**Background**

Builders of control cabinets use miniature plug-in relays with two changeover contacts. They need an 8-pin DIN rail relay socket, so that a relay can be changed without touching the wiring. Volume is 500,000 a year.

**Goals**

- Carry 12 A at 250 V AC on both poles, with a rise of 45 K at most.
- The relay goes in by hand with 80 N at most and stays in against a 15 N pull.
- Wires of 0.25 to 2.5 mm², stripped 7 mm, are fastened and freed from the front with a size 1 cross or 0.8 × 4 mm flat screwdriver. Terminals survive 1 N·m, and each wire holds against 50 N.
- Six contact connections lie at the upper end, two coil connections at the lower.
- A screwdriver frees the socket from the rail with under 30 N; the release survives 50 N.
- Two markings can be changed in the field.

**Constraints**

- At most 30 mm wide, 90 mm long, 70 mm deep and 70 g.
- Rail: IEC 60715 TH35, 35 × 1 mm. Alternatively two M3 panel screws, 23 mm apart.
- Relay blades: 2.6 × 0.5 × 6.4 mm, in two columns 13.2 mm apart; from the top, rows follow at 4.1, 6.3 and 6.35 mm.
- An existing protection module connects across the coil. Two of its 0.8 mm pins are 7.8 mm apart, 10.65 mm below the coil blades; a third is 4 mm lower and 1.5 mm right of centre. It has a 2 × 8 mm key.
- An existing retaining stirrup hooks on 2 mm side pegs.
- IEC 61984, 4 kV impulse: clearance 3 mm, creepage 4 mm. IP20.
- −40 to 55 °C. Plastics that hold live parts are rated V-0.

The designer's answer:

**What the loads ask for**

Three loads set the structure. A driver at 1 N·m on an M3 screw makes about 1/(0.2 × 0.003) = 1.7 kN, far too much for plastic, so that force must close inside metal. The relay pushes and pulls with up to 80 N, which has to reach the rail. A wire pulls with 50 N, which must not reach the relay contacts. The 12 A path needs generous metal, because heat leaves only through wires and walls.

**Eight terminals in 30 mm**

A clamp for 2.5 mm² is 5.2 mm wide. Six abreast with seven 0.8 mm walls need 36.8 mm, which is over the limit. Three rows of two at one height would fit, but the wires of the inner rows would have to pass through the outer terminals. So the rows climb in steps: faces at 24, 42.5 and 61 mm from the back, 8.7 mm apart along the socket. The floor of an open clamp lies 15.7 mm below its face, and its wire funnel ends 3.1 mm above the next step. The coil pair sits at the other end, level with the relay deck at 28.5 mm.

**A clamp that rises to the wire**

A screw pressing straight on the wire is simplest, but its turning tip spreads and cuts fine strands. Instead the screw turns without advancing. Its tip stands on a brass tongue, and a threaded steel cage climbs 2.8 mm in 5.6 turns, squeezing the wire against the tongue's grooved underside. The housing's guide walls only stop the cage from turning.

The screw's 5.1 mm head is trapped below a 4.3 mm opening, so it cannot be lost, and backing it out drives the cage open. A driver pushed with 40 N bends the tongue at its root: 40 × 2.9/0.55 = 211 MPa, acceptable for hard brass. An apron on the cage rises with the floor and closes the entry below it, so a wire cannot go in behind a closed clamp.

The cage is DC01 strip, 0.8 mm thick, folded and case hardened. Its two overlapping ends are tapped together for 1.6/0.5 = 3.2 pitches of thread. The screw is cold headed from 23MnB4 and hardened.

**From terminal to relay**

A circuit board could link the terminals to the relay. But a 4.5 mm track in 70 µm copper has 0.32 mm², or 38 A/mm². Stamped C260 brass, 4.5 × 1 mm, carries 12/4.5 = 2.7 A/mm². The smallest section on the 12 A paths is the tongue at a groove, about 2.9 mm² and 4.1 A/mm².

The strips nest in layers, with their front faces at 14, 11 and 7.5 mm from the back: normally closed, normally open, common. Two moulded PA6 V0 carriers separate the layers, back the tall legs and stop the open cages of the two taller rows. The carriers are cored from both sides to a 1.2 mm web, which helps the mass and keeps the walls even.

**Gripping the blades**

Jaws cut from the strip itself would save a piece. At 1 mm thick, however, they would be eight times as stiff as jaws of 0.5 mm, and the relay could not be pushed in by hand. So each blade gets its own phosphor bronze contact, 0.5 mm thick and 3 mm wide, spot welded to the strip.

Each jaw moves 0.2 mm. It stands about 4.5 mm above a band that holds it by one edge only and gives with it, so its force, about 7.5 N, is an estimate still to be tested. Sixteen jaws press with 120 N: at a friction of 0.17 they hold the relay with 20 N. Insertion should peak near 55 N at a friction of 0.3, an estimate still to be tested. A U-shaped band joins the jaws below the blade and takes their force off the weld. When the relay is drawn, the band meets the end of a housing wall.

The three module contacts have the same form in 0.4 mm stock, with shorter lips that stay further from a finger.

**Holding the rail**

A latch moulded as a springy tongue of the back plate needs no spring, but it would relax under its standing load in a warm cabinet. A sliding acetal latch with a steel spring keeps its force. The spring has 14 coils of 0.4 mm wire on a 2 mm mean diameter, so its rate is 79,000 × 0.4⁴/(8 × 2³ × 14) = 2.26 N/mm. It gives 6.8 N at rest and 11.7 N at the end of the 2.2 mm travel.

Fixed hooks reach 1.4 mm over the upper lip. The latch reaches 1.2 mm behind the lower one, and its shoulder presses on the rail's edge, which clamps the socket with 7.7 N. On a 35 mm rail 1.8 mm of travel remains, enough to free the 1.2 mm.

**Mouldings and metal at this volume**

At 500,000 a year every plastic piece is injection moulded. The housing and back plate are PA6-GF30 V0. The housing's pockets open to the back with 0.5° draft, and slides form its sides and wire entries. The back plate has windows over its hooks, so they need no slide. The legends are PA6 V0.

Strips, contacts and cages come from progressive dies. The screw and spring are made to drawing by their trades. The relay, module, stirrup and rail are the user's.

**Building it from the back**

1. Weld the contacts to their strips.
2. Run each screw into its cage, slip the cage over its tongue and nip it up, so that the set is rigid.
3. Load the housing from behind: normally closed sets, their carrier, normally open sets, their carrier, then common and coil sets.
4. Slide latch and spring into the back plate, and snap the plate in with its six catches.
5. Clip in the legends and open the cages.

**Against the brief**

- Size: met. 27 mm wide, 61 mm deep, and about 80.4 mm long with draft and latch tail, or 82.6 mm with the latch pulled.
- Mass: met, 62 g. The thick strips make up about a quarter of it.
- Current: 4.1 A/mm² at the tongue; the 45 K limit is to be tested.
- Relay forces: to be tested; estimates are 55 N in and at least 20 N out. Only friction holds the relay unless the stirrup is fitted.
- Wires and drivers: met. The entry's throat is 3.2 × 2.8 mm and the strip's leg stops the wire; the closed cage leaves only 0.1 mm, so it grips 0.25 mm² too; the screw has a cross and a 0.9 mm slot.
- 1 N·m: missed by calculation; to be tested once the cage is stiffened. The screw's 2.4 mm tip presses with 1,700/4.5 = 380 MPa and may dent the tongue, and the cage's floor and laps will settle. A wire at mid-floor bends the floor with (1,700 × 4.4/8)/0.42 = 2,200 MPa, far beyond its steel, so it needs thicker strip or a rib. Normal setting should be 0.5 to 0.6 N·m.
- 50 N on a wire: to be tested. The upper strips bear on ribs of the housing, the coil strips on forks of the back plate. The thinnest wire itself would see 50/0.25 = 200 MPa, about where soft copper breaks; the buyer must say whether 50 N applies to it.
- Connections: met, six at the top and two at the bottom.
- Rail release: force met, strength to be tested once the pry bar is thickened. The spring asks for 11.7 N at most. At 50 N the pry bar, 1.4 × 1.6 mm at its weakest, sees (50 × 4/8)/0.52 = 48 MPa if its ends are held stiffly, which leaves little in a warm cabinet. Acetal yields not far from that at 55 °C, so the bar must be thickened.
- Module key: missed. Its slot is 2 × 8 mm at the mouth and narrows to 1.8 mm, which leaves a 2 × 8 mm key no play; the slot must be widened and lengthened.
- Rail, panel screws, blade pattern, module pins and stirrup: met by the given sizes. The rail slot does not take 1.5 mm lips. The socket slides along the rail at roughly 3 N, so a row needs end stops.
- Markings: met, two legends that a small blade prises out.
- Clearance and creepage: estimated at 3.4 and 4.2 mm at the closest places, to be measured. Creepage has little to spare.
- 4 kV impulse, IP20 and IEC 61984: to be tested. Protection comes from recessed metal and narrow openings; there is no seal.
- −40 to 55 °C: to be tested, above all the snaps when cold.
- V-0: met for the housing, back plate and carriers. The acetal latch holds no live part.

design.py (build123d, millimetres) builds the pieces and their assembly, and ends with product, the parts list, where each made piece names the folder of its shop programs. Its other words: bodies: what moves as one, the first standing still; joins: how the copies of a body hold; joints: a tree, each at 0 in the pose drawn; flexible: thin and springy; stops: copies that meet at the end of a range; couples: gears, screws, belts and cables; springs: their two ends; order: each copy with the way it comes from, and how far; show: about six seconds of the product at work; stands: false if it is held, hung or bolted down; mounted: what a wall, door or bench holds; limbs: a latch, tab or flap that bends as part of its piece; yearly: how many are made in a year; spec: the ratings, loads, sizes and flows of such a product; tools: tool points with their payload.

FILE: design.py
"""DIN rail socket for an 8-blade, two-changeover miniature relay: 250 V, 12 A.

The pieces are drawn with the socket on its back: x across, y from the coil end to the tiers, z from the back to the front.
"""
from functools import cache
from math import asin, atan2, copysign, cos, hypot, radians, sin, tan

from build123d import *


DRAFT = 0.5
SLOPE = tan(radians(DRAFT))
PLAY = 0.1
SLIDE_PLAY = 0.2
LEAD, LEAD_ANGLE = 0.4, 30  # chamfers that lead the terminal sets in
LEFT, RIGHT = SIDES = (-1, 1)

# Housing
HALF = 13.5
LENGTH = 77.7
DECK = 28.5
TIER_PITCH = 8.7
TIER_RISE = 18.5
HEIGHT = 61
TOWER_Y = 50.3
COIL_STEP = 21
LIP_W, LIP_T = 15, 1.2
DIMPLE_D, DIMPLE_DEPTH = 0.8, 0.15
EDGE_R = 0.3
FACE_T = 1.5
WALL = 1
ROOM_HALF = 12.7
UNDER_DECK = DECK - FACE_T
TOWER_FOOT = TOWER_Y - (HEIGHT - DECK) * SLOPE

# Terminals, each row as (y of its screws, z of its face)
SCREW_X = 9.5
SCREW_INSET = 5.7
NC, NO, COMMON = TIERS = [(LENGTH - SCREW_INSET - (2 - i) * TIER_PITCH, HEIGHT - i * TIER_RISE) for i in range(3)]
COIL = (SCREW_INSET, DECK)
TERMINAL_ROWS = [(NC, 1), (NO, 1), (COMMON, 1), (COIL, -1)]  # with the way that their wire entries face
TERMINALS = [(side * SCREW_X, *row) for row, _ in TERMINAL_ROWS for side in SIDES]
MOUTH_D, RIM_D, HEAD_SINK = 5, 4.3, 2
RIM_T, BORE_D = HEAD_SINK - PLAY, 5.35  # the rim traps the head, which comes up its bore from the back
GROOVE_X, GROOVE_DEPTH, GROOVE_END = (7.5, 11.7), 2.1, 5.8
EYE_D, EYE_INSET, EYE_DEPTH = 1.4, 1.3, 2.5
COLLAR_DEPTH, COLLAR_SINK = 10.6, 0.9  # the groove's floor rises round the wire's funnel
FUNNEL, THROAT = (3.9, 4), (3.2, 2.8)  # IEC 60999-1, wires to 2.5 mm2, stripped 7
CELL_BACK, CELL_FRONT, CELL_REACH = 3.4, 2.3, 4  # from the screw's axis
GUIDE_X = (5.4, 6.8)
CELL_X = ROOM_HALF - HEIGHT * SLOPE

# Relay deck: the outer columns of the 14-blade miniature pattern (relay socket 14), blades 2.6 x 0.5 x 6.4
BLADE_X = 6.6
NC_ROW = 44.5
NO_ROW = NC_ROW - 4.1
COMMON_ROW = NO_ROW - 6.3
COIL_ROW = COMMON_ROW - 6.35
ROWS = (NC_ROW, NO_ROW, COMMON_ROW, COIL_ROW)
BLADES = [(side * BLADE_X, row) for row in ROWS for side in SIDES]
SLOT_W, SLOT_H, SLOT_TAPER = 3.2, 1.2, 5
POCKET_W, POCKET_L, POCKET_R, POCKET_Z = 3.6, 3.4, 0.5, 17.9
BARRIER_ZS = (12.1, 16.5, 16.5)
FURROW_W, FURROW_FLOOR = 2.9, 0.8
WELL_Y, WELL_D = 28.5, 4.5
WELL_FLOOR = 19
KEY_Y, KEY_W, KEY_L = 20.8, 2, 8
MODULE_D = 3.8
MODULE_PINS = [(-3.9, 17.1), (3.9, 17.1), (1.5, 13.1)]

# Side features: notches for two M3 panel screws, seats for the stirrup, snap windows as (y, z of the sill)
FIX_X, FIX_Y, FIX_D, FIX_HEAD_D, FIX_SEAT = 11.5, 37, 3.3, 5.7, 19
FIX_WALL = 0.9
WAIST_HALF, WAIST_Y, WAIST_Z = 11.3, 22.4, 22
STIRRUP_SEAT = [(10.6, 19.5), (11.8, 19.5), (12.7, 21.8), (12.7, 23.2), (10.6, 23.2)]
PEG_Y, PEG_Z, PEG_D, PEG_L = 26.8, 26.7, 2, 1.7
PIP_Y, PIP_PITCH, PIP_D = 30.5, 3, 1.3
CLEAT_Y, CLEAT_L, CLEAT_W, CLEAT_H = 44.6, 3.4, 1.2, 0.5
WINDOWS = [(9, 2), (48, 5.3), (68.3, 2)]
WINDOW_L, WINDOW_H = 4, 2.5

# Rail foot: IEC 60715 TH35 (DIN foot)
RAIL_Y, RAIL_W, RAIL_FLOOR, RAIL_SLOT = 15, 35.3, 3.5, 1.3
RAIL_TOP = RAIL_Y + RAIL_W
HOOK_Z = RAIL_FLOOR - RAIL_SLOT
HOOK_REACH, HOOK_LAND, HOOK_LEAD = 1.4, 0.8, 0.3
BUMP_Y, BUMP_R, BUMP_H = 47.5, 3, 0.2  # takes up the lip's play under the hook
HOOK = [(RAIL_TOP, HOOK_Z), (RAIL_TOP - HOOK_REACH, HOOK_Z), (RAIL_TOP - HOOK_REACH, HOOK_Z - HOOK_LAND), (RAIL_TOP + HOOK_LEAD, 0)]

# Screw, M3 x 0.5
THREAD_D, PITCH = 3, 0.5
HEAD_D, HEAD_H, HEAD_R = 5.1, 2, 0.2
SHANK_L, TIP_CHAMFER = 7, 0.3
NECK_D, NECK_L = THREAD_D - 0.65 * PITCH, 2 * PITCH  # the blank, where no thread is rolled
HEAD_DEPTH = HEAD_SINK + HEAD_H
CROSS_L, CROSS_W, CROSS_DEPTH = 3.3, 0.9, 1.4  # ISO 4757 H1, with straight wings
CONE_D, CONE_FLOOR_D = 2.4, 1
DRIVE_SLOT_W, DRIVE_SLOT_DEPTH = CROSS_W, 0.9  # ISO 1207 M3, for a blade of 0.8 x 4
SCREW_ANGLES = (15, 115, 155, 5, 50, 45, 20, 40)

# Strips
STRIP_T, STRIP_R, CORNER_R = 1, 0.8, 0.4
RUN_X = (3.8, 8.3)
RUN_ZS = NC_RUN_Z, NO_RUN_Z, COMMON_RUN_Z, COIL_RUN_Z = (14, 11, 7.5, 12)  # their front faces
TONGUE_W, TONGUE_TIP = 3.3, 2.3
TONGUE_X = [SCREW_X + side * TONGUE_W / 2 for side in SIDES]
TONGUE_DEPTH = HEAD_DEPTH + SHANK_L
SERRATIONS, SERRATION = (1.1, 2.9), (1.8, 0.3, 0.2)  # grooves that bite the wire: from the tongue's tip, and their size
SHOULDER = STRIP_T / 2 + STRIP_R + CORNER_R
SHOULDER_DEPTH = TONGUE_DEPTH + STRIP_T / 2 + SHOULDER
YOKE_L = 4.5  # the wide top of the leg, which joins the tongue to the run and sits in the guide rib's slot
YOKE_FOOT = SHOULDER + STRIP_T  # on the short legs it goes on round the bend
COIL_RUN_X, COIL_ANCHOR_Y = (5.7, RUN_X[1]), 26  # the coil strips are narrower up to a shoulder that takes the wire's pull

# Cage: folded strip, with its ends lapped and tapped together
CAGE_W, CAGE_L, CAGE_T, CAGE_R = 5.2, 4.4, 0.8, 0.4
STROKE = 2.8
OPENING = STROKE + PLAY  # the empty cage closes on its corner radii
LAP_GAP, HEADROOM = 0.25, 0.4
CAGE_ROOF = 2 * CAGE_T + LAP_GAP
CAGE_H = CAGE_T + OPENING + STRIP_T + HEADROOM + CAGE_ROOF
CAGE_DEPTH = TONGUE_DEPTH + STRIP_T + OPENING + CAGE_T
ENTRY_DEPTH = TONGUE_DEPTH + STRIP_T + THROAT[1] / 2
FLOOR_RELIEF = 0.5  # clears the strip's bend
APRON_W, APRON_REACH, APRON_L = CAGE_W - 2 * (CAGE_T + CAGE_R), 3.6, 2.4  # shuts the entry behind the rising floor

# Contacts: two jaws on a U-shaped band, whose two tails straddle the strip's end
BLADE_JAWS = (0.5, 3, 0.1, 1.3)  # stock, width, gap at rest, lip; 7.5 N a jaw on a blade of 0.5
MODULE_JAWS = (0.4, 1.6, 0.4, 1)  # 3 N a jaw on a pin of 0.8; short lips, out of a finger's reach in the oval
JOGGLE, BAND, JAW_ROOT, JAW_THROAT = (2.7, 3.8), (4.2, 6.1), 6.4, 10.6  # from the tails' end
JAW_FLARE = 30
JAW_BEND = 2  # inner radius, in thicknesses
CONTACT_Z = NC_RUN_Z + STRIP_R
BAND_Z = [CONTACT_Z + z for z in BAND]

# Carriers
CARRIER_HALF, CARRIER_WALL, CARRIER_WEB, CARRIER_R, CARRIER_EDGE_R = 12.1, 0.8, 1.2, 0.8, 0.3
TOE_RELIEF = [(8.8, 0), (HALF, 0), (HALF, 40.2), (8.8, 39.8)]
SUPPORT_YS = [37.8 + 4.2 * i for i in range(8)]  # the carriers' ribs stand in line with the back plate's posts

# Back plate
PLATE_T, PLATE_HALF, PLATE_END, RIB_T = 1.2, 12.55, 1.2, 1.1
PLATE_Z = RAIL_FLOOR + PLATE_T
CATCH_HS = (0.55, 0.5, 0.55)  # lower in the middle, where the panel screw's sleeve stiffens the wall
CATCH_LAND, CATCH_L = 0.8, WINDOW_L - 2 * SLIDE_PLAY
STOP_W, STOP_T = 3.2, 1.8
COIL_POST_YS = (11, 17.7, COIL_ANCHOR_Y - PLAY - PLATE_T / 2)
FORK_YS, FORK_TAPER = (COIL_POST_YS[-1], SUPPORT_YS[1], SUPPORT_YS[-2]), 15
HOOK_XS = [(-11.2, -9.2), (-2.5, 2.5), (9.2, 11.2)]
HOOK_POST_Y, HOOK_POST_W = SUPPORT_YS[3], 3.5  # narrower between the hooks' windows, for creepage to the rail
TRACK_HALF, KEEPER_W = 10.8, 1
KEEPERS = [((side * (TRACK_HALF - KEEPER_W), side * TRACK_HALF), ys) for side in SIDES for ys in ((2.4, 4.6), (9, 13.8))]
LUG_W, LUG_Y, LUG_Z = 2.2, 3.2, 1.8

# Latch
LATCH_HALF, LATCH_TAIL, NOSE_REACH, NOSE_SLOT = 9.6, 2.5, 1.9, 1.15
NOSE_BEVEL_L, NOSE_BEVEL_H = 0.5, 0.3  # leads the nose behind the rail's lip, wherever the latch lies in its play
NOSE_Z = RAIL_FLOOR - NOSE_SLOT
LATCH_GRIP = 0.7  # its shoulder stands into the recess, so that the spring clamps the rail's edge
LATCH_TRAVEL = 2.2
TOOTH_X, TOOTH_T, TOOTH_Z, TOOTH_LEAD = (3.4, 6.9), PLATE_END - PLAY, 1.7, 0.5  # the housing's two stop teeth
LATCH_BACK, RUNNER_Z, LATCH_FRONT = PLAY, 1.8, RAIL_FLOOR - SLIDE_PLAY
STEM_HALF, ARM_T, ARM_ROOT, ARM_TIP, BARB = 8.3, 1.3, 10, -0.3, 0.7
BARB_Y = PLATE_END - 0.3  # the barbs hold the latch only until the teeth take over
RUNNER_X = TRACK_HALF - SLIDE_PLAY
BARB_X = RUNNER_X + BARB
PRY_W, PRY_Y = 4, (-1.1, 0.1)  # screwdriver slot
SPRING_D, SPRING_WIRE, SPRING_COILS = 2.4, 0.4, 14
SPRING_FITTED, SPRING_FREE, SPRING_Z = 10, 13, 2.2
SPRING_FLOOR = SPRING_Z - SPRING_D / 2

# Legends
LEGEND_X, LEGEND_Y, LEGEND_W, LEGEND_L = 10.4, 14.5, 4.2, 7.6
LEGEND_T, LEGEND_GAP = 1, 0.5  # a small blade goes down the gap and under the bevelled end
CLIP_W, CLIP_SPAN, CLIP_T, CLIP_L, CLIP_BARB, CLIP_NOSE = 2, 4.6, 0.8, 4.8, 0.4, 1.5
CLIP_RAMP = 0.3  # on the barbs' backs, so that the legend can be prised out
CLIP_Z = DECK - LEGEND_T - CLIP_L


def on(side, *xs):
    return [side * x for x in xs]


def about(middle, size):
    return middle - size / 2, middle + size / 2


def span(us, vs, radius=0, mode=Mode.ADD):
    """A rectangle between two pairs of coordinates."""
    size = abs(us[1] - us[0]), abs(vs[1] - vs[0])
    with Locations((sum(us) / 2, sum(vs) / 2)):
        RectangleRounded(*size, radius, mode=mode) if radius else Rectangle(*size, mode=mode)


def drafted(sketch, way, mode=Mode.ADD, angle=DRAFT):
    """Extrudes a sketch along a vector, narrowing by the draft."""
    for face in sketch.faces():
        prism = Solid.extrude(face, way)
        walls = prism.faces().filter_by(Axis((0, 0, 0), way), reverse=True)
        add(prism.draft(walls, Plane(face.center(), z_dir=way), angle), mode=mode)


def block(xs, ys, root, tip, mode=Mode.ADD):
    """A drafted block or pocket from z = root to z = tip."""
    with BuildSketch(Plane.XY.offset(root)) as plan:
        span(xs, ys)
    drafted(plan.sketch, (0, 0, tip - root), mode)


def lead_in(xs, ys, z, mode=Mode.ADD):
    """Flares the mouth of a pocket that opens to the back at z."""
    with BuildSketch(Plane.XY.offset(z)) as mouth:
        span(xs, ys)
    drafted(mouth.sketch, (0, 0, 2 * LEAD), mode, LEAD_ANGLE)


def folded(path, width, thickness, radius, plane=Plane.YZ):
    """Adds a strip that is bent along this centre line in the plane."""
    with BuildLine(plane) as line:
        FilletPolyline(*path, radius=radius + thickness / 2)
    spine = line.wire()
    with BuildSketch(Plane(spine @ 0, x_dir=plane.z_dir, z_dir=spine % 0)) as section:
        Rectangle(width, thickness)
    sweep(section.sketch, spine)


def module_openings(z, wall=0):
    """The round opening for A2 and the slanted oval for A1."""
    single, upper, lower = map(Vector, MODULE_PINS)
    with BuildSketch(Plane.XY.offset(z)) as plan:
        with Locations(single):
            Circle(MODULE_D / 2 + wall)
        SlotCenterPoint((upper + lower) / 2, upper, MODULE_D + 2 * wall)
    return plan.sketch


def well_and_key(z, wall=0):
    with BuildSketch(Plane.XY.offset(z)) as plan:
        with Locations((0, WELL_Y)):
            Circle(WELL_D / 2 + wall)
        span(about(0, KEY_W + 2 * wall), about(KEY_Y, KEY_L + 2 * wall), CORNER_R)
    return plan.sketch


def notches(z, width):
    """The two notches for panel screws, open to the sides."""
    with BuildSketch(Plane.XY.offset(z)) as plan:
        for side in SIDES:
            SlotCenterPoint((side * HALF, FIX_Y), (side * FIX_X, FIX_Y), width)
    return plan.sketch


def terminal_cells(y, face, way):
    """The room for one row's two terminals, with a hollow between their guide ribs."""
    lean, rib_end, bore_l = face * SLOPE, face - CAGE_DEPTH, ENTRY_DEPTH + THROAT[1] - RIM_T
    wall_end = face - TIER_RISE - FACE_T if face > DECK else PLATE_Z

    def ys(back, front, z=0):
        return y - way * (back + lean - z * SLOPE), y + way * (front + lean - z * SLOPE)

    with BuildPart() as cells:
        block(about(0, 2 * ROOM_HALF), ys(CELL_BACK, CELL_FRONT), 0, rib_end)
        block(about(0, 2 * (GUIDE_X[0] + lean)), ys(CELL_BACK, CELL_REACH if way > 0 else CELL_FRONT), 0, face - FACE_T)
        # A slot through each guide rib holds the strip's yoke
        block(about(0, 2 * SCREW_X), ys(CELL_BACK, STRIP_T - CELL_BACK), 0, face - SHOULDER_DEPTH)
        lead_in(about(0, 2 * SCREW_X), ys(CELL_BACK - PLAY, STRIP_T + LEAD - CELL_BACK, rib_end), rib_end)
        lead_in(about(0, 2 * CELL_X), ys(0, CELL_FRONT + LEAD, wall_end), wall_end)
        for side in SIDES:
            block(on(side, GUIDE_X[1] - lean, CELL_X + lean), ys(CELL_BACK, CELL_FRONT), 0, face - HEAD_DEPTH)
            lead_in(on(side, GUIDE_X[1] - PLAY - LEAD, ROOM_HALF - (rib_end + WALL) * SLOPE), ys(CELL_BACK, CELL_FRONT, face), rib_end)
            block(about(side * SCREW_X, APRON_W + 2 * (SLIDE_PLAY + lean)), ys(0, APRON_REACH + SLIDE_PLAY), 0, face - ENTRY_DEPTH)
            with Locations((side * SCREW_X, y, face - RIM_T - bore_l / 2)):
                Cone(BORE_D / 2 + bore_l * SLOPE, BORE_D / 2, bore_l)
        if face > DECK:
            block(about(0, 2 * ROOM_HALF), ys(CELL_BACK, CELL_REACH), 0, wall_end)
            block(about(0, 2 * ROOM_HALF), (y, y + TIER_PITCH), 0, rib_end - TIER_RISE)
    return cells.part


@cache
def housing_room():
    """The hollow of the housing, open to the back, with its cells, sleeves, pockets and barriers."""
    across = about(0, 2 * ROOM_HALF)
    over_band = BAND_Z[1] + PLAY
    with BuildPart() as room:
        block(across, (PLATE_END - PLAY, LENGTH - PLATE_END + PLAY), 0, PLATE_Z)
        block(across, (SCREW_INSET + CELL_BACK + WALL, NC[0]), 0, UNDER_DECK)
        block(across, (SCREW_INSET, NC[0]), 0, DECK - CAGE_DEPTH)
        block(about(0, 2 * (GUIDE_X[0] + DECK * SLOPE)), (PLATE_END - PLAY, SCREW_INSET), 0, COIL_STEP - FACE_T)
        block(about(0, 2 * (BARB_X + SLIDE_PLAY)), (-WALL, PLATE_END), 0, RAIL_FLOOR)
        # Two teeth reach into the latch and stop it both ways
        tooth = [(0, RAIL_FLOOR), (0, TOOTH_Z + TOOTH_LEAD), (TOOTH_LEAD, TOOTH_Z), (TOOTH_T, TOOTH_Z), (TOOTH_T, RAIL_FLOOR)]
        with BuildSketch(*[Plane.YZ.offset(x) for x in (TOOTH_X[0], -TOOTH_X[1])]):
            Polygon(*tooth, align=None)
        extrude(amount=TOOTH_X[1] - TOOTH_X[0], mode=Mode.SUBTRACT)
        for row, way in TERMINAL_ROWS:
            add(terminal_cells(*row, way))
        # The walls behind waist, stirrup seats and legends
        tower_wall = NC[0] - CELL_BACK - (HEIGHT - UNDER_DECK) * SLOPE
        for xs, ys, tip in [
            ((WAIST_HALF - WALL, HALF), (WAIST_Y, tower_wall), WAIST_Z - WALL),
            ((STIRRUP_SEAT[0][0] - WALL, HALF), (STIRRUP_SEAT[0][1] - WALL, STIRRUP_SEAT[-1][1] + WALL), WAIST_Z - WALL),
            ((LEGEND_X - LEGEND_W / 2 - WALL, HALF), about(LEGEND_Y, LEGEND_L + 2 * WALL), DECK - LEGEND_T - WALL),
            ((LEGEND_X - CLIP_W / 2 - PLAY - WALL, HALF), (LEGEND_Y - CLIP_SPAN / 2 - PLAY - CLIP_T, STIRRUP_SEAT[0][1]), CLIP_Z),
        ]:
            for side in SIDES:
                block(on(side, *xs), ys, UNDER_DECK, tip, Mode.SUBTRACT)
        # Sleeves round the panel screws, the well, the key slot, the module contacts and the blade contacts
        with BuildSketch(Plane.XY.offset(UNDER_DECK)) as pockets:
            with Locations(*BLADES):
                Rectangle(POCKET_W + 2 * WALL, POCKET_L + 2 * WALL)
        with BuildSketch(Plane.XY.offset(UNDER_DECK)) as hollows:
            with Locations(*BLADES):
                RectangleRounded(POCKET_W, POCKET_L, POCKET_R)
        for plan, tip in [
            (notches(UNDER_DECK, FIX_HEAD_D + 2 * FIX_WALL), FIX_SEAT - FACE_T),
            (notches(UNDER_DECK, FIX_D + 2 * (FIX_WALL + UNDER_DECK * SLOPE)), 0),
            (module_openings(UNDER_DECK, WALL), over_band),
            (pockets.sketch, POCKET_Z),
        ]:
            drafted(plan, (0, 0, tip - UNDER_DECK), Mode.SUBTRACT)
        drafted(hollows.sketch, (0, 0, FIX_SEAT - FACE_T - UNDER_DECK), angle=-DRAFT)
        # Each pocket's inboard wall ends on the contact's band, and holds it when the relay is drawn
        for x, y in BLADES:
            block((0, x), about(y, POCKET_L + 2 * (UNDER_DECK - POCKET_Z) * SLOPE), POCKET_Z, over_band)
            # Its flared mouth runs out through the floor of the panel screw's sleeve
            mouth = about(x, POCKET_W + 2 * LEAD), about(y, POCKET_L + 2 * LEAD)
            lead_in(*mouth, POCKET_Z - PLAY)
            block(*mouth, FIX_SEAT - FACE_T, POCKET_Z)
        drafted(well_and_key(UNDER_DECK, WALL), (0, 0, POCKET_Z - UNDER_DECK), Mode.SUBTRACT)
        # Barriers between the rows and between the coil's poles, and a rib under the furrow
        for above, row, tip in zip(ROWS, ROWS[1:], BARRIER_ZS):
            middle = row + min(POCKET_L + WALL, above - row) / 2
            block((-HALF, HALF), about(middle, WALL), UNDER_DECK, tip, Mode.SUBTRACT)
        (a2_x, a2_y), _, (a1_x, a1_y) = MODULE_PINS
        block(about((a2_x + a1_x) / 2, WALL), (a1_y - MODULE_D / 2, a2_y), UNDER_DECK, POCKET_Z, Mode.SUBTRACT)
        block((-HALF, HALF), (COMMON_ROW + POCKET_L / 2, NO_ROW - POCKET_L / 2), UNDER_DECK, UNDER_DECK - WALL, Mode.SUBTRACT)
    return room.part


@cache
def front_openings():
    """All that is sunk into the housing from the front."""
    with BuildPart() as cuts:
        for side in SIDES:
            for (y, face), way in TERMINAL_ROWS:
                with Locations((side * SCREW_X, y, face - RIM_T / 2)):
                    Cone(RIM_D / 2, MOUTH_D / 2, RIM_T)
                end = y + way * SCREW_INSET
                for depth, tip in ((GROOVE_DEPTH, face - COLLAR_DEPTH), (COLLAR_SINK, face - TIER_RISE if face > DECK else GROOVE_END)):
                    block(on(side, *GROOVE_X), (end - way * depth, end + way * WALL / 2), face, tip)
            with BuildSketch(Plane.XY.offset(DECK)) as seat:
                Polygon(*[(side * x, y) for x, y in STIRRUP_SEAT], align=None)
            drafted(seat.sketch, (0, 0, WAIST_Z - DECK))
            block(about(side * LEGEND_X, LEGEND_W + SLIDE_PLAY), (LEGEND_Y - LEGEND_L / 2 - LEGEND_GAP, LEGEND_Y + LEGEND_L / 2 + PLAY), DECK, DECK - LEGEND_T)
            block(about(side * LEGEND_X, CLIP_W + 2 * PLAY), about(LEGEND_Y, CLIP_SPAN + PLAY), DECK - LEGEND_T, CLIP_Z)
        with BuildSketch(Plane.XY.offset(DECK)) as slots:
            with Locations(*BLADES):
                Rectangle(SLOT_W, SLOT_H)
        drafted(slots.sketch, (0, 0, -FACE_T), angle=SLOT_TAPER)
        drafted(well_and_key(DECK), (0, 0, WELL_FLOOR - DECK))
        drafted(module_openings(DECK), (0, 0, BAND_Z[1] - DECK))
        with Locations((0, GROOVE_DEPTH / 2, DECK)):
            Cylinder(DIMPLE_D / 2, 2 * DIMPLE_DEPTH)
        with BuildSketch(Plane.YZ) as furrow:
            mouth, floor = about(FIX_Y, FURROW_W), about(FIX_Y, FURROW_FLOOR)
            Polygon((mouth[0], DECK), (floor[0], UNDER_DECK), (floor[1], UNDER_DECK), (mouth[1], DECK), align=None)
        extrude(furrow.sketch, amount=WAIST_HALF, both=True)
    return cuts.part


@cache
def side_openings(side):
    """All that is sunk into one side: waist, screw notch, snap windows, eyes and the rail channel."""
    with BuildPart() as cuts:
        with BuildSketch(Plane.YZ.offset(WAIST_HALF)):
            span((WAIST_Y, TOWER_FOOT), (WAIST_Z, DECK))
        extrude(amount=HALF - WAIST_HALF)
        # The stirrup's peg, its two detent pips and a cleat stand in the waist
        with Locations(Plane.YZ.offset(WAIST_HALF)):
            with Locations((PEG_Y, PEG_Z)):
                Cylinder(PEG_D / 2, 2 * PEG_L, mode=Mode.SUBTRACT)
            with Locations((PIP_Y, PEG_Z), (PIP_Y, PEG_Z - PIP_PITCH)):
                Sphere(PIP_D / 2, mode=Mode.SUBTRACT)
            with Locations((CLEAT_Y, PEG_Z)):
                Box(CLEAT_L, CLEAT_W, 2 * CLEAT_H, mode=Mode.SUBTRACT)
        for z, width in ((0, FIX_D), (FIX_SEAT, FIX_HEAD_D)):
            extrude(notches(z, width).faces().sort_by(Axis.X)[-1], amount=DECK - z)
        with BuildSketch(Plane.YZ.offset(HALF)):
            with Locations(*[(y + SCREW_INSET - EYE_INSET, face - EYE_DEPTH) for y, face in TIERS], (EYE_INSET, COIL_STEP - EYE_DEPTH)):
                Circle(EYE_D / 2)
        extrude(amount=GROOVE_X[1] - SLIDE_PLAY - HALF)
        with BuildSketch(Plane.YZ.offset(HALF)):
            Polygon((RAIL_TOP, RAIL_FLOOR), (RAIL_Y, RAIL_FLOOR), (RAIL_Y, 0), *HOOK[::-1], align=None)
            span(about(FIX_Y, FIX_D + 2 * (FIX_WALL + PLAY / 2)), (0, RAIL_FLOOR), mode=Mode.SUBTRACT)
            with Locations((BUMP_Y, RAIL_FLOOR + BUMP_R - BUMP_H)):
                Circle(BUMP_R, mode=Mode.SUBTRACT)
            for y, sill in WINDOWS:
                span(about(y, WINDOW_L), (sill, sill + WINDOW_H))
        extrude(amount=-WALL)
    return cuts.part if side == RIGHT else cuts.part.mirror(Plane.YZ)


@cache
def wire_entries(way):
    """The funnels in the floors of the grooves, at the tiered end (1) or the coil end (-1)."""
    sections = [(SCREW_INSET - COLLAR_SINK + SLIDE_PLAY, sum(GROOVE_X) / 2, FUNNEL), (CELL_FRONT + WALL / 2, SCREW_X, THROAT), (CELL_FRONT, SCREW_X, THROAT)]
    with BuildPart() as cuts:
        for y, face in TIERS if way > 0 else [COIL]:
            for side in SIDES:
                for reach, x, size in sections:
                    with BuildSketch(Plane.XZ.offset(-y - way * reach)), Locations((side * x, face - ENTRY_DEPTH)):
                        Rectangle(*size)
                loft(ruled=True)
    return cuts.part


def make_housing():
    steps = []
    for (y, face), root in zip(TIERS[::-1], (0, COMMON[1], NO[1])):
        steps += [(y + SCREW_INSET + (face - root) * SLOPE, root), (y + SCREW_INSET, face)]
    coil_end = [(GROOVE_DEPTH, DECK), (GROOVE_DEPTH - (DECK - COIL_STEP) * SLOPE, COIL_STEP), (0, COIL_STEP), (-COIL_STEP * SLOPE, 0)]
    with BuildPart() as housing:
        with BuildSketch(Plane.YZ):
            Polygon(*steps, (TOWER_Y, HEIGHT), (TOWER_FOOT, DECK), *coil_end, align=None)
        extrude(amount=HALF, both=True)
        fillet([edge for edge in housing.edges() if edge.bounding_box().size.Z > WALL], EDGE_R)
        with BuildSketch(Plane.XY.offset(DECK)):
            span(about(0, LIP_W), (0, GROOVE_DEPTH))
        extrude(amount=-LIP_T)
        for cut in (housing_room(), front_openings(), *map(side_openings, SIDES), *map(wire_entries, SIDES)):
            add(cut, mode=Mode.SUBTRACT)
    return housing.part


def make_back_plate():
    across, top = about(0, 2 * PLATE_HALF), LENGTH - PLATE_END
    with BuildPart() as plate:
        with BuildSketch(Plane.XY.offset(RAIL_FLOOR)):
            span(across, (PLATE_END, top))
            add(notches(0, FIX_D + 2 * (FIX_WALL + SLIDE_PLAY)), mode=Mode.SUBTRACT)
            # Windows over the hooks and keepers, through which the mould forms them
            for xs in HOOK_XS:
                span(xs, (RAIL_TOP - HOOK_REACH, RAIL_TOP), mode=Mode.SUBTRACT)
            for xs, ys in KEEPERS:
                span(xs, ys, mode=Mode.SUBTRACT)
        extrude(amount=PLATE_T)
        # Ribbed pad above the rail, with the fixed hooks
        block(across, (RAIL_TOP, top), RAIL_FLOOR, 0)
        with BuildSketch() as cells:
            pitch = (2 * PLATE_HALF - RIB_T) / 3, (top - RAIL_TOP - RIB_T) / 3
            with Locations((0, (RAIL_TOP + top) / 2)), GridLocations(*pitch, 3, 3):
                RectangleRounded(pitch[0] - RIB_T, pitch[1] - RIB_T, WALL)
        drafted(cells.sketch, (0, 0, RAIL_FLOOR), Mode.SUBTRACT)
        for xs in HOOK_XS:
            with BuildSketch(Plane.YZ.offset(xs[0])) as hook:
                Polygon((HOOK[-1][0], HOOK_Z), *HOOK[1:], align=None)
            extrude(hook.sketch, amount=xs[1] - xs[0])
        # Cheeks of the latch's track, with the keepers that it runs under
        for side in SIDES:
            block(on(side, TRACK_HALF, PLATE_HALF), (PLATE_END, RAIL_Y), RAIL_FLOOR, 0)
        with BuildSketch() as keepers:
            for (inner, outer), ys in KEEPERS:
                span((inner, outer + copysign(PLAY, outer)), ys)
        extrude(keepers.sketch, amount=RUNNER_Z - PLAY)
        block(about(0, LUG_W), (PLATE_END, LUG_Y), RAIL_FLOOR, LUG_Z)
        # Posts under the common and coil strips, some forked to hold them sideways, stops for their cages, and six catches
        for side in SIDES:
            for (y, face), xs, post_ys, top in ((COMMON, RUN_X, SUPPORT_YS, COMMON_RUN_Z - STRIP_T), (COIL, COIL_RUN_X, COIL_POST_YS, COIL_RUN_Z - STRIP_T)):
                block(about(side * SCREW_X, STOP_W), about(y, STOP_T), PLATE_Z, face - CAGE_DEPTH)
                prongs = on(side, *about(sum(xs) / 2, xs[1] - xs[0] + 2 * PLAY + PLATE_T))
                for y in post_ys:
                    width = HOOK_POST_W if y == HOOK_POST_Y else xs[1] - xs[0] + (2 * (PLATE_T + SLIDE_PLAY) if y in FORK_YS else 0)
                    block(about(side * sum(xs) / 2, width), about(y, PLATE_T + SLIDE_PLAY), PLATE_Z, top)
                    if y in FORK_YS:
                        with BuildSketch(Plane.XY.offset(top)) as fork, Locations(*[(x, y) for x in prongs]):
                            Rectangle(PLATE_T, PLATE_T)
                        drafted(fork.sketch, (0, 0, STRIP_T - PLAY), angle=FORK_TAPER)
            for (y, sill), height in zip(WINDOWS, CATCH_HS):
                foot, heel, tip = min(sill + PLAY, PLATE_Z), sill + PLAY, sill + WINDOW_H - LEAD
                barb = [(0, foot), (0, heel), (height, heel), (height, heel + CATCH_LAND), (0, tip), (-WALL, tip), (-WALL, foot)]
                with BuildSketch(Plane.XZ.offset(-y)) as catch:
                    Polygon(*[(side * (PLATE_HALF + x), z) for x, z in dict.fromkeys(barb)], align=None)
                extrude(catch.sketch, amount=CATCH_L / 2, both=True)
    return plate.part


def carrier(level, toe, heel, bays):
    """Its tower backs the strips' legs and stops the open cages; its ribbed sole lies between two layers of strips."""
    y, face = TIERS[level]
    lift = RUN_X[0] * SLOPE
    sole, instep, top = RUN_ZS[level + 1] - lift, RUN_ZS[level] - STRIP_T + lift, face - CAGE_DEPTH + lift
    ribs = [rib for rib in SUPPORT_YS if ROWS[level] < rib < y - CELL_BACK]
    pitch = (top - sole - WALL) / bays
    with BuildPart() as part:
        with BuildSketch(Plane.YZ) as section:
            span((toe, heel), (sole, sole + WALL))
            span(about(y, 2 * CELL_FRONT), (sole, top))
            for rib in (*ribs, heel - WALL / 2):
                span(about(rib, WALL), (sole, instep))
            corners = section.vertices().group_by(Axis.Y)
            leading = [corners[0].sort_by(Axis.X)[-1], *corners[-1]]
            others = [Vector(corner) for corner in section.vertices() if corner not in leading]
            fillet(leading, CARRIER_R)
            fillet([corner for corner in section.vertices() if Vector(corner) in others], CARRIER_EDGE_R)
        drafted(section.sketch, (CARRIER_HALF, 0, 0))
        # The end ribs rise between the two runs and keep them apart
        with BuildSketch(Plane.YZ) as spine:
            for rib in (ribs[0], ribs[-1]):
                span(about(rib, WALL), (sole + WALL / 2, instep + STRIP_T - PLAY), CARRIER_EDGE_R)
        drafted(spine.sketch, (RUN_X[0] - PLAY, 0, 0))
        with BuildSketch(Plane.YZ.offset(CARRIER_HALF)) as cores:
            with Locations((y, (sole + top) / 2)), GridLocations(0, pitch, 1, bays):
                RectangleRounded(2 * (CELL_FRONT - CARRIER_WALL), pitch - WALL, CORNER_R)
        drafted(cores.sketch, (CARRIER_WEB / 2 - CARRIER_HALF, 0, 0), Mode.SUBTRACT)
        mirror(about=Plane.YZ)
    return part.part


def make_nc_carrier():
    return carrier(0, NO_ROW + STRIP_T / 2 + STRIP_R - SLIDE_PLAY, NO[0] - CELL_BACK - PLAY, 4)


def make_no_carrier():
    with BuildPart() as part:
        add(carrier(1, FIX_Y, NO[0] + CELL_REACH + SLIDE_PLAY, 3))
        # The toe passes between the sleeves of the panel screws
        with BuildSketch(Plane.XY.offset(PLATE_Z)):
            for side in SIDES:
                Polygon(*[(side * x, y) for x, y in TOE_RELIEF[::side]], align=None)
        extrude(amount=NO_RUN_Z, mode=Mode.SUBTRACT)
    return part.part


def make_latch():
    bar, stop, spring_end = PRY_Y[0], TOOTH_T + LATCH_TRAVEL, LUG_Y + SPRING_FITTED
    tail = [(LATCH_HALF, -LATCH_TAIL), (LATCH_HALF, bar), (STEM_HALF, bar), (STEM_HALF, ARM_ROOT)]
    stem = tail + [(LATCH_HALF, ARM_ROOT), (LATCH_HALF, RAIL_Y)]
    barbed = tail + [(RUNNER_X - ARM_T, ARM_ROOT), (RUNNER_X - ARM_T, ARM_TIP), (RUNNER_X, ARM_TIP), (BARB_X, BARB_Y),
                     (RUNNER_X, BARB_Y), (RUNNER_X, RAIL_Y)]
    with BuildPart() as latch:
        # In front the barbed arms and the runners, behind them the stem alone
        for half, z in ((barbed, LATCH_FRONT), (stem, LATCH_BACK)):
            with BuildSketch(Plane.XY.offset(RUNNER_Z)) as plan:
                Polygon(*half, *[(-x, y) for x, y in half[::-1]], align=None)
                span(about(0, PRY_W), PRY_Y, mode=Mode.SUBTRACT)
            drafted(plan.sketch, (0, 0, z - RUNNER_Z))
        with BuildSketch(Plane.YZ) as nose:
            tip, shoulder, root = RAIL_Y + NOSE_REACH, RAIL_Y + LATCH_GRIP, RAIL_Y - PLAY
            Polygon((root, LATCH_BACK), (RAIL_Y, LATCH_BACK), (tip, NOSE_Z - NOSE_BEVEL_H), (tip - NOSE_BEVEL_L, NOSE_Z), (shoulder, NOSE_Z),
                    (shoulder, LATCH_FRONT), (root, LATCH_FRONT), align=None)
        extrude(nose.sketch, amount=LATCH_HALF - PLAY, both=True)
        # The spring's pocket, the groove that passes the lug, the pockets of the stop teeth and two cored ones
        block(about(0, SPRING_D + 2 * SLIDE_PLAY), (LUG_Y - WALL, spring_end), LATCH_FRONT, SPRING_FLOOR, Mode.SUBTRACT)
        block(about(0, LUG_W + 2 * SLIDE_PLAY), (-LATCH_TAIL - WALL, LUG_Y), LATCH_FRONT, LUG_Z - PLAY, Mode.SUBTRACT)
        for side in SIDES:
            for ys in ((0, stop), (stop + FACE_T, RAIL_Y - WALL)):
                block(on(side, PRY_W / 2 + WALL, STEM_HALF - WALL), ys, LATCH_FRONT, LATCH_BACK + PLATE_T, Mode.SUBTRACT)
    return latch.part


def make_spring():
    with BuildPart() as spring:
        with BuildSketch():
            Circle(SPRING_D / 2)
            Circle(SPRING_D / 2 - SPRING_WIRE, mode=Mode.SUBTRACT)
        extrude(amount=SPRING_FITTED)
    return spring.part


def make_legend():
    outer, inner, end = CLIP_SPAN / 2, CLIP_SPAN / 2 - CLIP_T, -CLIP_L - CLIP_NOSE
    leg = [(inner, 0), (inner, end), (outer, end), (outer + CLIP_BARB, -CLIP_L - CLIP_RAMP), (outer, -CLIP_L), (outer, 0)]
    with BuildPart() as legend:
        with BuildSketch(Plane.YZ) as plate:
            span(about(0, LEGEND_L), (0, LEGEND_T))
            chamfer(plate.vertices().group_by(Axis.Y)[0], LEGEND_T / 2)
        for side in SIDES:
            drafted(plate.sketch, (side * LEGEND_W / 2, 0, 0))
        with BuildSketch(Plane.YZ) as legs:
            for side in SIDES:
                Polygon(*[(side * y, z or PLAY) for y, z in leg], align=None)
        extrude(legs.sketch, amount=CLIP_W / 2, both=True)
    return legend.part


def make_screw():
    """Cheese head with a cross recess and a slot; the origin is under the head."""
    r = THREAD_D / 2
    with BuildPart() as screw:
        with BuildSketch(Plane.XZ) as half:
            Polygon((0, -SHANK_L), (r - TIP_CHAMFER, -SHANK_L), (r, TIP_CHAMFER - SHANK_L), (r, -NECK_L), (NECK_D / 2, -NECK_L), (NECK_D / 2, 0),
                    (HEAD_D / 2, 0), (HEAD_D / 2, HEAD_H), (CONE_D / 2, HEAD_H), (CONE_FLOOR_D / 2, HEAD_H - CROSS_DEPTH), (0, HEAD_H - CROSS_DEPTH), align=None)
            fillet([v for v in half.vertices() if v.X > CONE_D / 2 and v.Y > -PLAY], HEAD_R)
        revolve(axis=Axis.Z)
        with BuildSketch(Plane.XY.offset(HEAD_H)):
            Rectangle(CROSS_L, CROSS_W)
            Rectangle(CROSS_W, CROSS_L)
        extrude(amount=-CROSS_DEPTH, mode=Mode.SUBTRACT)
        with Locations((0, 0, HEAD_H)):
            Box(2 * HEAD_D, DRIVE_SLOT_W, 2 * DRIVE_SLOT_DEPTH, mode=Mode.SUBTRACT)
    return screw.part


def cage_paths():
    """The ring from its inner lap round to its outer one, and the apron."""
    wall, floor, outer = (CAGE_W - CAGE_T) / 2, CAGE_T / 2, CAGE_H - CAGE_T / 2
    inner, apron = outer - CAGE_T - LAP_GAP, APRON_REACH - CAGE_T / 2
    ring = [(wall - (CAGE_T + PLAY) / 2, inner), (-wall, inner), (-wall, floor), (wall, floor), (wall, outer), (-wall, outer)]
    return ring, [(0, floor), (apron, floor), (apron, -APRON_L)]


def make_cage():
    """The wire comes from +x and the screw runs along z; the floor's underside is z = 0."""
    ring, apron = cage_paths()
    with BuildPart() as cage:
        folded(ring, CAGE_L, CAGE_T, CAGE_R)
        folded(apron, APRON_W, CAGE_T, CAGE_R, Plane.XZ)
        with Locations((-CAGE_L / 2, 0, 0)):
            Box(2 * FLOOR_RELIEF, 2 * CAGE_W, 2 * (CAGE_T + CAGE_R), mode=Mode.SUBTRACT)
        with Locations((0, 0, CAGE_H)):
            Hole(THREAD_D / 2, CAGE_ROOF + CAGE_R)
    return cage.part


def jaw_path(stock, gap, lip):
    """One side of a contact: tail, joggle, band, jaw and lip."""
    r, tail, flare = (JAW_BEND + 0.5) * stock, (STRIP_T + stock) / 2, radians(JAW_FLARE)
    to_throat = (gap + stock) / 2, JAW_THROAT - JAW_ROOT
    tangent = asin(r / hypot(*to_throat))
    lean = tangent - atan2(*to_throat)
    length = r / tan(tangent) + r * tan((lean + flare) / 2)
    y, z = r - length * sin(lean), JAW_ROOT + length * cos(lean)
    return [(tail, 0), (tail, JOGGLE[0]), (r, JOGGLE[1]), (r, JAW_ROOT), (y, z), (y + lip * sin(flare), z + lip * cos(flare))]


def jaws(stock, width, gap, lip):
    """The jaws open along y, and the band closes round -x; it bears their force, so that the weld on the tails doesn't."""
    with BuildPart() as contact:
        folded(jaw_path(stock, gap, lip), width, stock, JAW_BEND * stock)
        mirror(about=Plane.XZ)
        with BuildSketch(Plane.YZ.offset(-width / 2)) as band:
            span((JAW_BEND * stock, (JAW_BEND + 1) * stock), BAND)
        revolve(band.sketch, Axis((-width / 2, 0, 0), (0, 0, 1)), 180)
    return contact.part


def make_blade_contact():
    return jaws(*BLADE_JAWS)


def make_module_contact():
    return jaws(*MODULE_JAWS)


def strip_path(level):
    """Tongue, leg, run, and the riser that carries the contact."""
    (y, face), way = TERMINAL_ROWS[level]
    leg, tongue, run = y - way * (CELL_BACK - STRIP_T / 2), face - TONGUE_DEPTH - STRIP_T / 2, RUN_ZS[level] - STRIP_T / 2
    return [(y + way * TONGUE_TIP, tongue), (leg, tongue), (leg, run), (ROWS[level], run), (ROWS[level], BAND_Z[0])]


def module_tabs(side):
    """The risers for this side's module contacts, each as (its ends in y, its centre line in x and z), drawn on the right."""
    stock, width, *_ = MODULE_JAWS
    run = COIL_RUN_Z - STRIP_T / 2
    return [((y - width / 2, y + width / 2 + (JAW_BEND + 1) * stock), [(COIL_RUN_X[0], run), (abs(x), run), (abs(x), BAND_Z[0])])
            for x, y in MODULE_PINS[::-1] if side * x > 0]


def make_strip(level, side):
    (y, face), way = TERMINAL_ROWS[level]
    (tip, tongue), (leg, _), *_ = path = strip_path(level)
    with BuildPart() as strip:
        folded(path, TONGUE_X[1] - RUN_X[0], STRIP_T, STRIP_R, Plane.YZ.offset((RUN_X[0] + TONGUE_X[1]) / 2))
        # The yoke keeps the full width; the tongue lies outboard, all else inboard
        with BuildSketch(Plane.XZ.offset(-y)) as cut:
            span((0, TONGUE_X[0]), (tongue - SHOULDER, HEIGHT), CORNER_R)
        extrude(cut.sketch, amount=CELL_REACH, both=True, mode=Mode.SUBTRACT)
        with BuildSketch(Plane.XZ if face > DECK else Plane.XY) as cut:
            span((RUN_X[1], HALF), (0, tongue - SHOULDER - YOKE_L) if face > DECK else (leg - way * YOKE_FOOT, leg - way * LENGTH), CORNER_R)
        extrude(cut.sketch, amount=LENGTH, both=True, mode=Mode.SUBTRACT)
        with Locations(*[(SCREW_X, tip - way * back, tongue - STRIP_T / 2) for back in SERRATIONS]):
            Box(*SERRATION, align=(Align.CENTER, Align.CENTER, Align.MIN), mode=Mode.SUBTRACT)
        if (y, face) == COIL:
            with BuildSketch() as cut:
                span((0, COIL_RUN_X[0]), (leg + YOKE_FOOT, COIL_ANCHOR_Y), CORNER_R)
            extrude(cut.sketch, amount=DECK, mode=Mode.SUBTRACT)
            for ys, tab in module_tabs(side):
                folded(tab, ys[1] - ys[0], STRIP_T, STRIP_R, Plane.XZ.offset(-sum(ys) / 2))
    return strip.part if side == RIGHT else strip.part.mirror(Plane.YZ)


# On the rail the socket stands upright, with its front toward -y
UPRIGHT = Location((0, 0, LATCH_TAIL), (90, 0, 0))


def place(x, y, z, turn=0):
    return UPRIGHT * Location((x, y, z), (0, 0, turn))


def point(x, y, z):
    return [x, -z, y + LATCH_TAIL]


if __name__ == "__main__":
    screw, cage, legend = make_screw(), make_cage(), make_legend()
    blade_contact, module_contact = make_blade_contact(), make_module_contact()
    assembly = Compound(children=[
        UPRIGHT * make_housing(),  # Housing-1
        UPRIGHT * make_back_plate(),  # Back plate-1
        UPRIGHT * make_nc_carrier(),  # NC carrier-1
        UPRIGHT * make_no_carrier(),  # NO carrier-1
        UPRIGHT * make_strip(0, LEFT),  # Strip 42-1
        UPRIGHT * make_strip(0, RIGHT),  # Strip 12-1
        UPRIGHT * make_strip(1, LEFT),  # Strip 44-1
        UPRIGHT * make_strip(1, RIGHT),  # Strip 14-1
        UPRIGHT * make_strip(2, LEFT),  # Strip 41-1
        UPRIGHT * make_strip(2, RIGHT),  # Strip 11-1
        UPRIGHT * make_strip(3, LEFT),  # Strip A2-1
        UPRIGHT * make_strip(3, RIGHT),  # Strip A1-1
        *[place(x, y, CONTACT_Z, 0 if x > 0 else 180) * blade_contact for x, y in BLADES],  # Blade contact
        *[place(x, y, CONTACT_Z, -90) * module_contact for x, y in MODULE_PINS],  # Module contact
        *[place(x, y, face - CAGE_DEPTH, copysign(90, y - LENGTH / 2)) * cage for x, y, face in TERMINALS],  # Cage
        *[place(x, y, face - HEAD_DEPTH, turn) * screw for (x, y, face), turn in zip(TERMINALS, SCREW_ANGLES)],  # Terminal screw
        UPRIGHT * make_latch(),  # Rail latch-1
        place(0, LUG_Y, SPRING_Z) * Rot(X=-90) * make_spring(),  # Latch spring-1
        *[place(side * LEGEND_X, LEGEND_Y, DECK - LEGEND_T) * legend for side in SIDES],  # Legend
    ])

STRIPS = [f"Strip {mark}" for mark in ("42", "12", "44", "14", "41", "11", "A2", "A1")]
CAGE_RESTS = ["NC carrier-1", "NO carrier-1", "Back plate-1", "Back plate-1"]
MODULE_CONTACTS = {"Strip A2": ["Module contact-1"], "Strip A1": ["Module contact-2", "Module contact-3"]}
NUMBERS = range(1, len(TERMINALS) + 1)
FRONT, BACK, UP, DOWN = [0, -1, 0], [0, 1, 0], [0, 0, 1], [0, 0, -1]
TURNS = 360 * STROKE / PITCH
SHELL = {"material": "PA6-GF30 V0", "finish": "#30333b plastic"}
INSERT = {**SHELL, "material": "PA6 V0"}


def contacts(n):
    return [f"Blade contact-{n}", *MODULE_CONTACTS.get(STRIPS[n - 1], [])]


def load(*numbers):
    """Builds these terminal sets aside, each nipped up by its screw, and loads them from the back."""
    return [step for n in numbers for step in (
        {"group": f"clamp {n}", "steps": [{"put": [f"Cage-{n}"]}, {"put": [f"Terminal screw-{n}"], "from": FRONT, "travel": 10}]},
        {"group": f"terminal {n}", "steps": [
            {"put": [f"{STRIPS[n - 1]}-1"]},
            {"put": contacts(n), "from": FRONT, "travel": 45},
            {"put": [f"@clamp {n}"], "from": UP if n <= 2 * len(TIERS) else DOWN, "travel": 10}]},
        {"put": [f"@terminal {n}"], "from": BACK, "travel": 65})]


product = {
    "name": "8-pin DIN rail relay socket",
    "yearly": 500000,
    "pieces": {
        "Housing": {"folder": "housing", **SHELL},
        "Back plate": {"folder": "back_plate", **SHELL},
        "NC carrier": {"folder": "nc_carrier", **INSERT},
        "NO carrier": {"folder": "no_carrier", **INSERT},
        **{name: {"folder": name.lower().replace(" ", "_"), "material": "brass C260", "finish": "tin"} for name in STRIPS},
        "Blade contact": {"folder": "blade_contact", "material": "phosphor bronze", "finish": "tin", "flexible": True},
        "Module contact": {"folder": "module_contact", "material": "phosphor bronze", "finish": "tin", "flexible": True},
        "Cage": {"folder": "cage", "material": "steel DC01", "finish": "zinc steel",
                 "threads": [{"male": False, "d": THREAD_D, "pitch": PITCH, "from": [0, 0, CAGE_H], "to": [0, 0, CAGE_H - CAGE_ROOF]}]},
        "Terminal screw": {"folder": "terminal_screw", "material": "bolt steel 23MnB4", "finish": "zinc steel",
                           "threads": [{"male": True, "d": THREAD_D, "pitch": PITCH, "from": [0, 0, -NECK_L], "to": [0, 0, -SHANK_L]}]},
        "Rail latch": {"folder": "rail_latch", "material": "acetal (POM)", "finish": "#a81c1c plastic"},
        "Latch spring": {"folder": "latch_spring", "material": "spring steel", "finish": "steel"},
        "Legend": {"folder": "legend", "material": "PA6 V0", "finish": "#e4f2fc plastic"},
    },
    "bodies": {"socket": ["Housing-1"], "latch": ["Rail latch-1"],
               **{f"screw {n}": [f"Terminal screw-{n}"] for n in NUMBERS}, **{f"cage {n}": [f"Cage-{n}"] for n in NUMBERS}},
    "joins": [["Back plate-1", "Housing-1", "snap"], ["Legend-1", "Housing-1", "snap"], ["Legend-2", "Housing-1", "snap"],
              *[[contact, f"{STRIPS[n - 1]}-1", "weld"] for n in NUMBERS for contact in contacts(n)]],  # one resistance spot through both tails and the riser
    "joints": [
        {"name": "latch", "type": "slide", "on": "socket", "moves": "latch", "at": point(0, ARM_ROOT, SPRING_Z), "axis": DOWN, "range": [0, LATCH_TRAVEL]},
        *[{"name": f"screw {n}", "type": "hinge", "on": "socket", "moves": f"screw {n}", "at": point(x, y, face - HEAD_DEPTH), "axis": BACK, "range": [0, TURNS]}
          for n, (x, y, face) in zip(NUMBERS, TERMINALS)],
        *[{"name": f"cage {n}", "type": "slide", "on": "socket", "moves": f"cage {n}", "at": point(x, y, face - TONGUE_DEPTH), "axis": FRONT, "range": [0, STROKE]}
          for n, (x, y, face) in zip(NUMBERS, TERMINALS)]],
    "couples": [{"follows": f"cage {n}", "drive": f"screw {n}", "ratio": PITCH / 360, "between": [f"Cage-{n}", f"Terminal screw-{n}"]} for n in NUMBERS],
    "stops": [*[{"joint": "latch", "at": at, "between": ["Rail latch-1", "Housing-1"]} for at in (0, LATCH_TRAVEL)],
              *[{"joint": f"cage {n}", "at": 0, "between": [f"Cage-{n}", CAGE_RESTS[(n - 1) // 2]]} for n in NUMBERS],
              *[{"joint": f"cage {n}", "at": STROKE, "between": [f"Cage-{n}", f"{STRIPS[n - 1]}-1"]} for n in NUMBERS]],
    "limbs": [{"name": f"{name} barb", "of": "Rail latch-1", "at": point(side * (RUNNER_X - ARM_T / 2), ARM_ROOT - SLIDE_PLAY, SPRING_Z), "axis": [0, side, 0], "range": [0, 4],
               "box": [[side * TRACK_HALF - ARM_T - BARB, ARM_TIP - SLIDE_PLAY, 0], [side * TRACK_HALF + ARM_T + BARB, ARM_ROOT - SLIDE_PLAY, PLATE_Z]]}
              for name, side in (("left", LEFT), ("right", RIGHT))],
    "springs": [{"copy": "Latch spring-1", "from": ["socket", point(0, LUG_Y, SPRING_Z)], "to": ["latch", point(0, LUG_Y + SPRING_FITTED, SPRING_Z)]}],
    "order": [
        {"put": ["Housing-1"]},
        *load(1, 2), {"put": ["NC carrier-1"], "from": BACK, "travel": 50},
        *load(3, 4), {"put": ["NO carrier-1"], "from": BACK, "travel": 35},
        *load(5, 6, 7, 8),
        {"group": "slider", "steps": [{"put": ["Rail latch-1"]}, {"put": ["Latch spring-1"], "from": FRONT, "travel": 6}]},
        {"group": "back", "steps": [{"put": ["Back plate-1"]}, {"put": ["@slider"], "path": [[0, 0, 20], [0, 10, 0]]}]},
        {"put": ["@back"], "from": BACK, "travel": 20},
        {"put": ["Legend-1", "Legend-2"], "from": FRONT, "travel": 10}],
    "show": [{"move": {"latch": LATCH_TRAVEL}, "seconds": 0.8}, {"move": {"latch": 0}, "seconds": 0.4},
             {"move": {f"screw {n}": TURNS for n in NUMBERS}, "seconds": 3}, {"move": {f"screw {n}": 0 for n in NUMBERS}, "seconds": 2}],
    "stands": False,
    "mounted": ["Back plate-1"],
    "spec": {
        "size": [LENGTH + LATCH_TAIL, 2 * HALF, HEIGHT], "grams": 62,
        "volts": 250, "amps": 12, "hz": 50, "bil_kv": 4, "watts_lost": 1.7, "ip": "IP20", "ka": 1,  # only behind the panel's fuse
        "mates": [["Back plate-1", "DIN foot"], ["Housing-1", "relay socket 14"]],  # two poles: only its eight outer slots
        "swap": {"pull": FRONT, "grip": "Housing-1", "release": "latch", "live": False, "tools": True},
        "work": [{"drive": "screw 1", "by": "hand", "out": "cage 1", "travel": STROKE}],
        "loads": [{"joint": "screw 1", "newton_metres": 1}, {"joint": "latch", "newtons": 50},
                  *[{"on": "Housing-1", "newtons": 80, "way": way, "at": point(0, NO_ROW, DECK)} for way in (BACK, FRONT)],  # the relay, in and out
                  {"on": "Housing-1", "newtons": 50, "way": UP, "at": point(SCREW_X, NC[0] + CELL_FRONT, HEIGHT - ENTRY_DEPTH)},
                  {"on": "Strip A1-1", "newtons": 50, "way": DOWN, "at": point(SCREW_X, SCREW_INSET, DECK - TONGUE_DEPTH - STRIP_T)}]},  # a pull on a wire
}
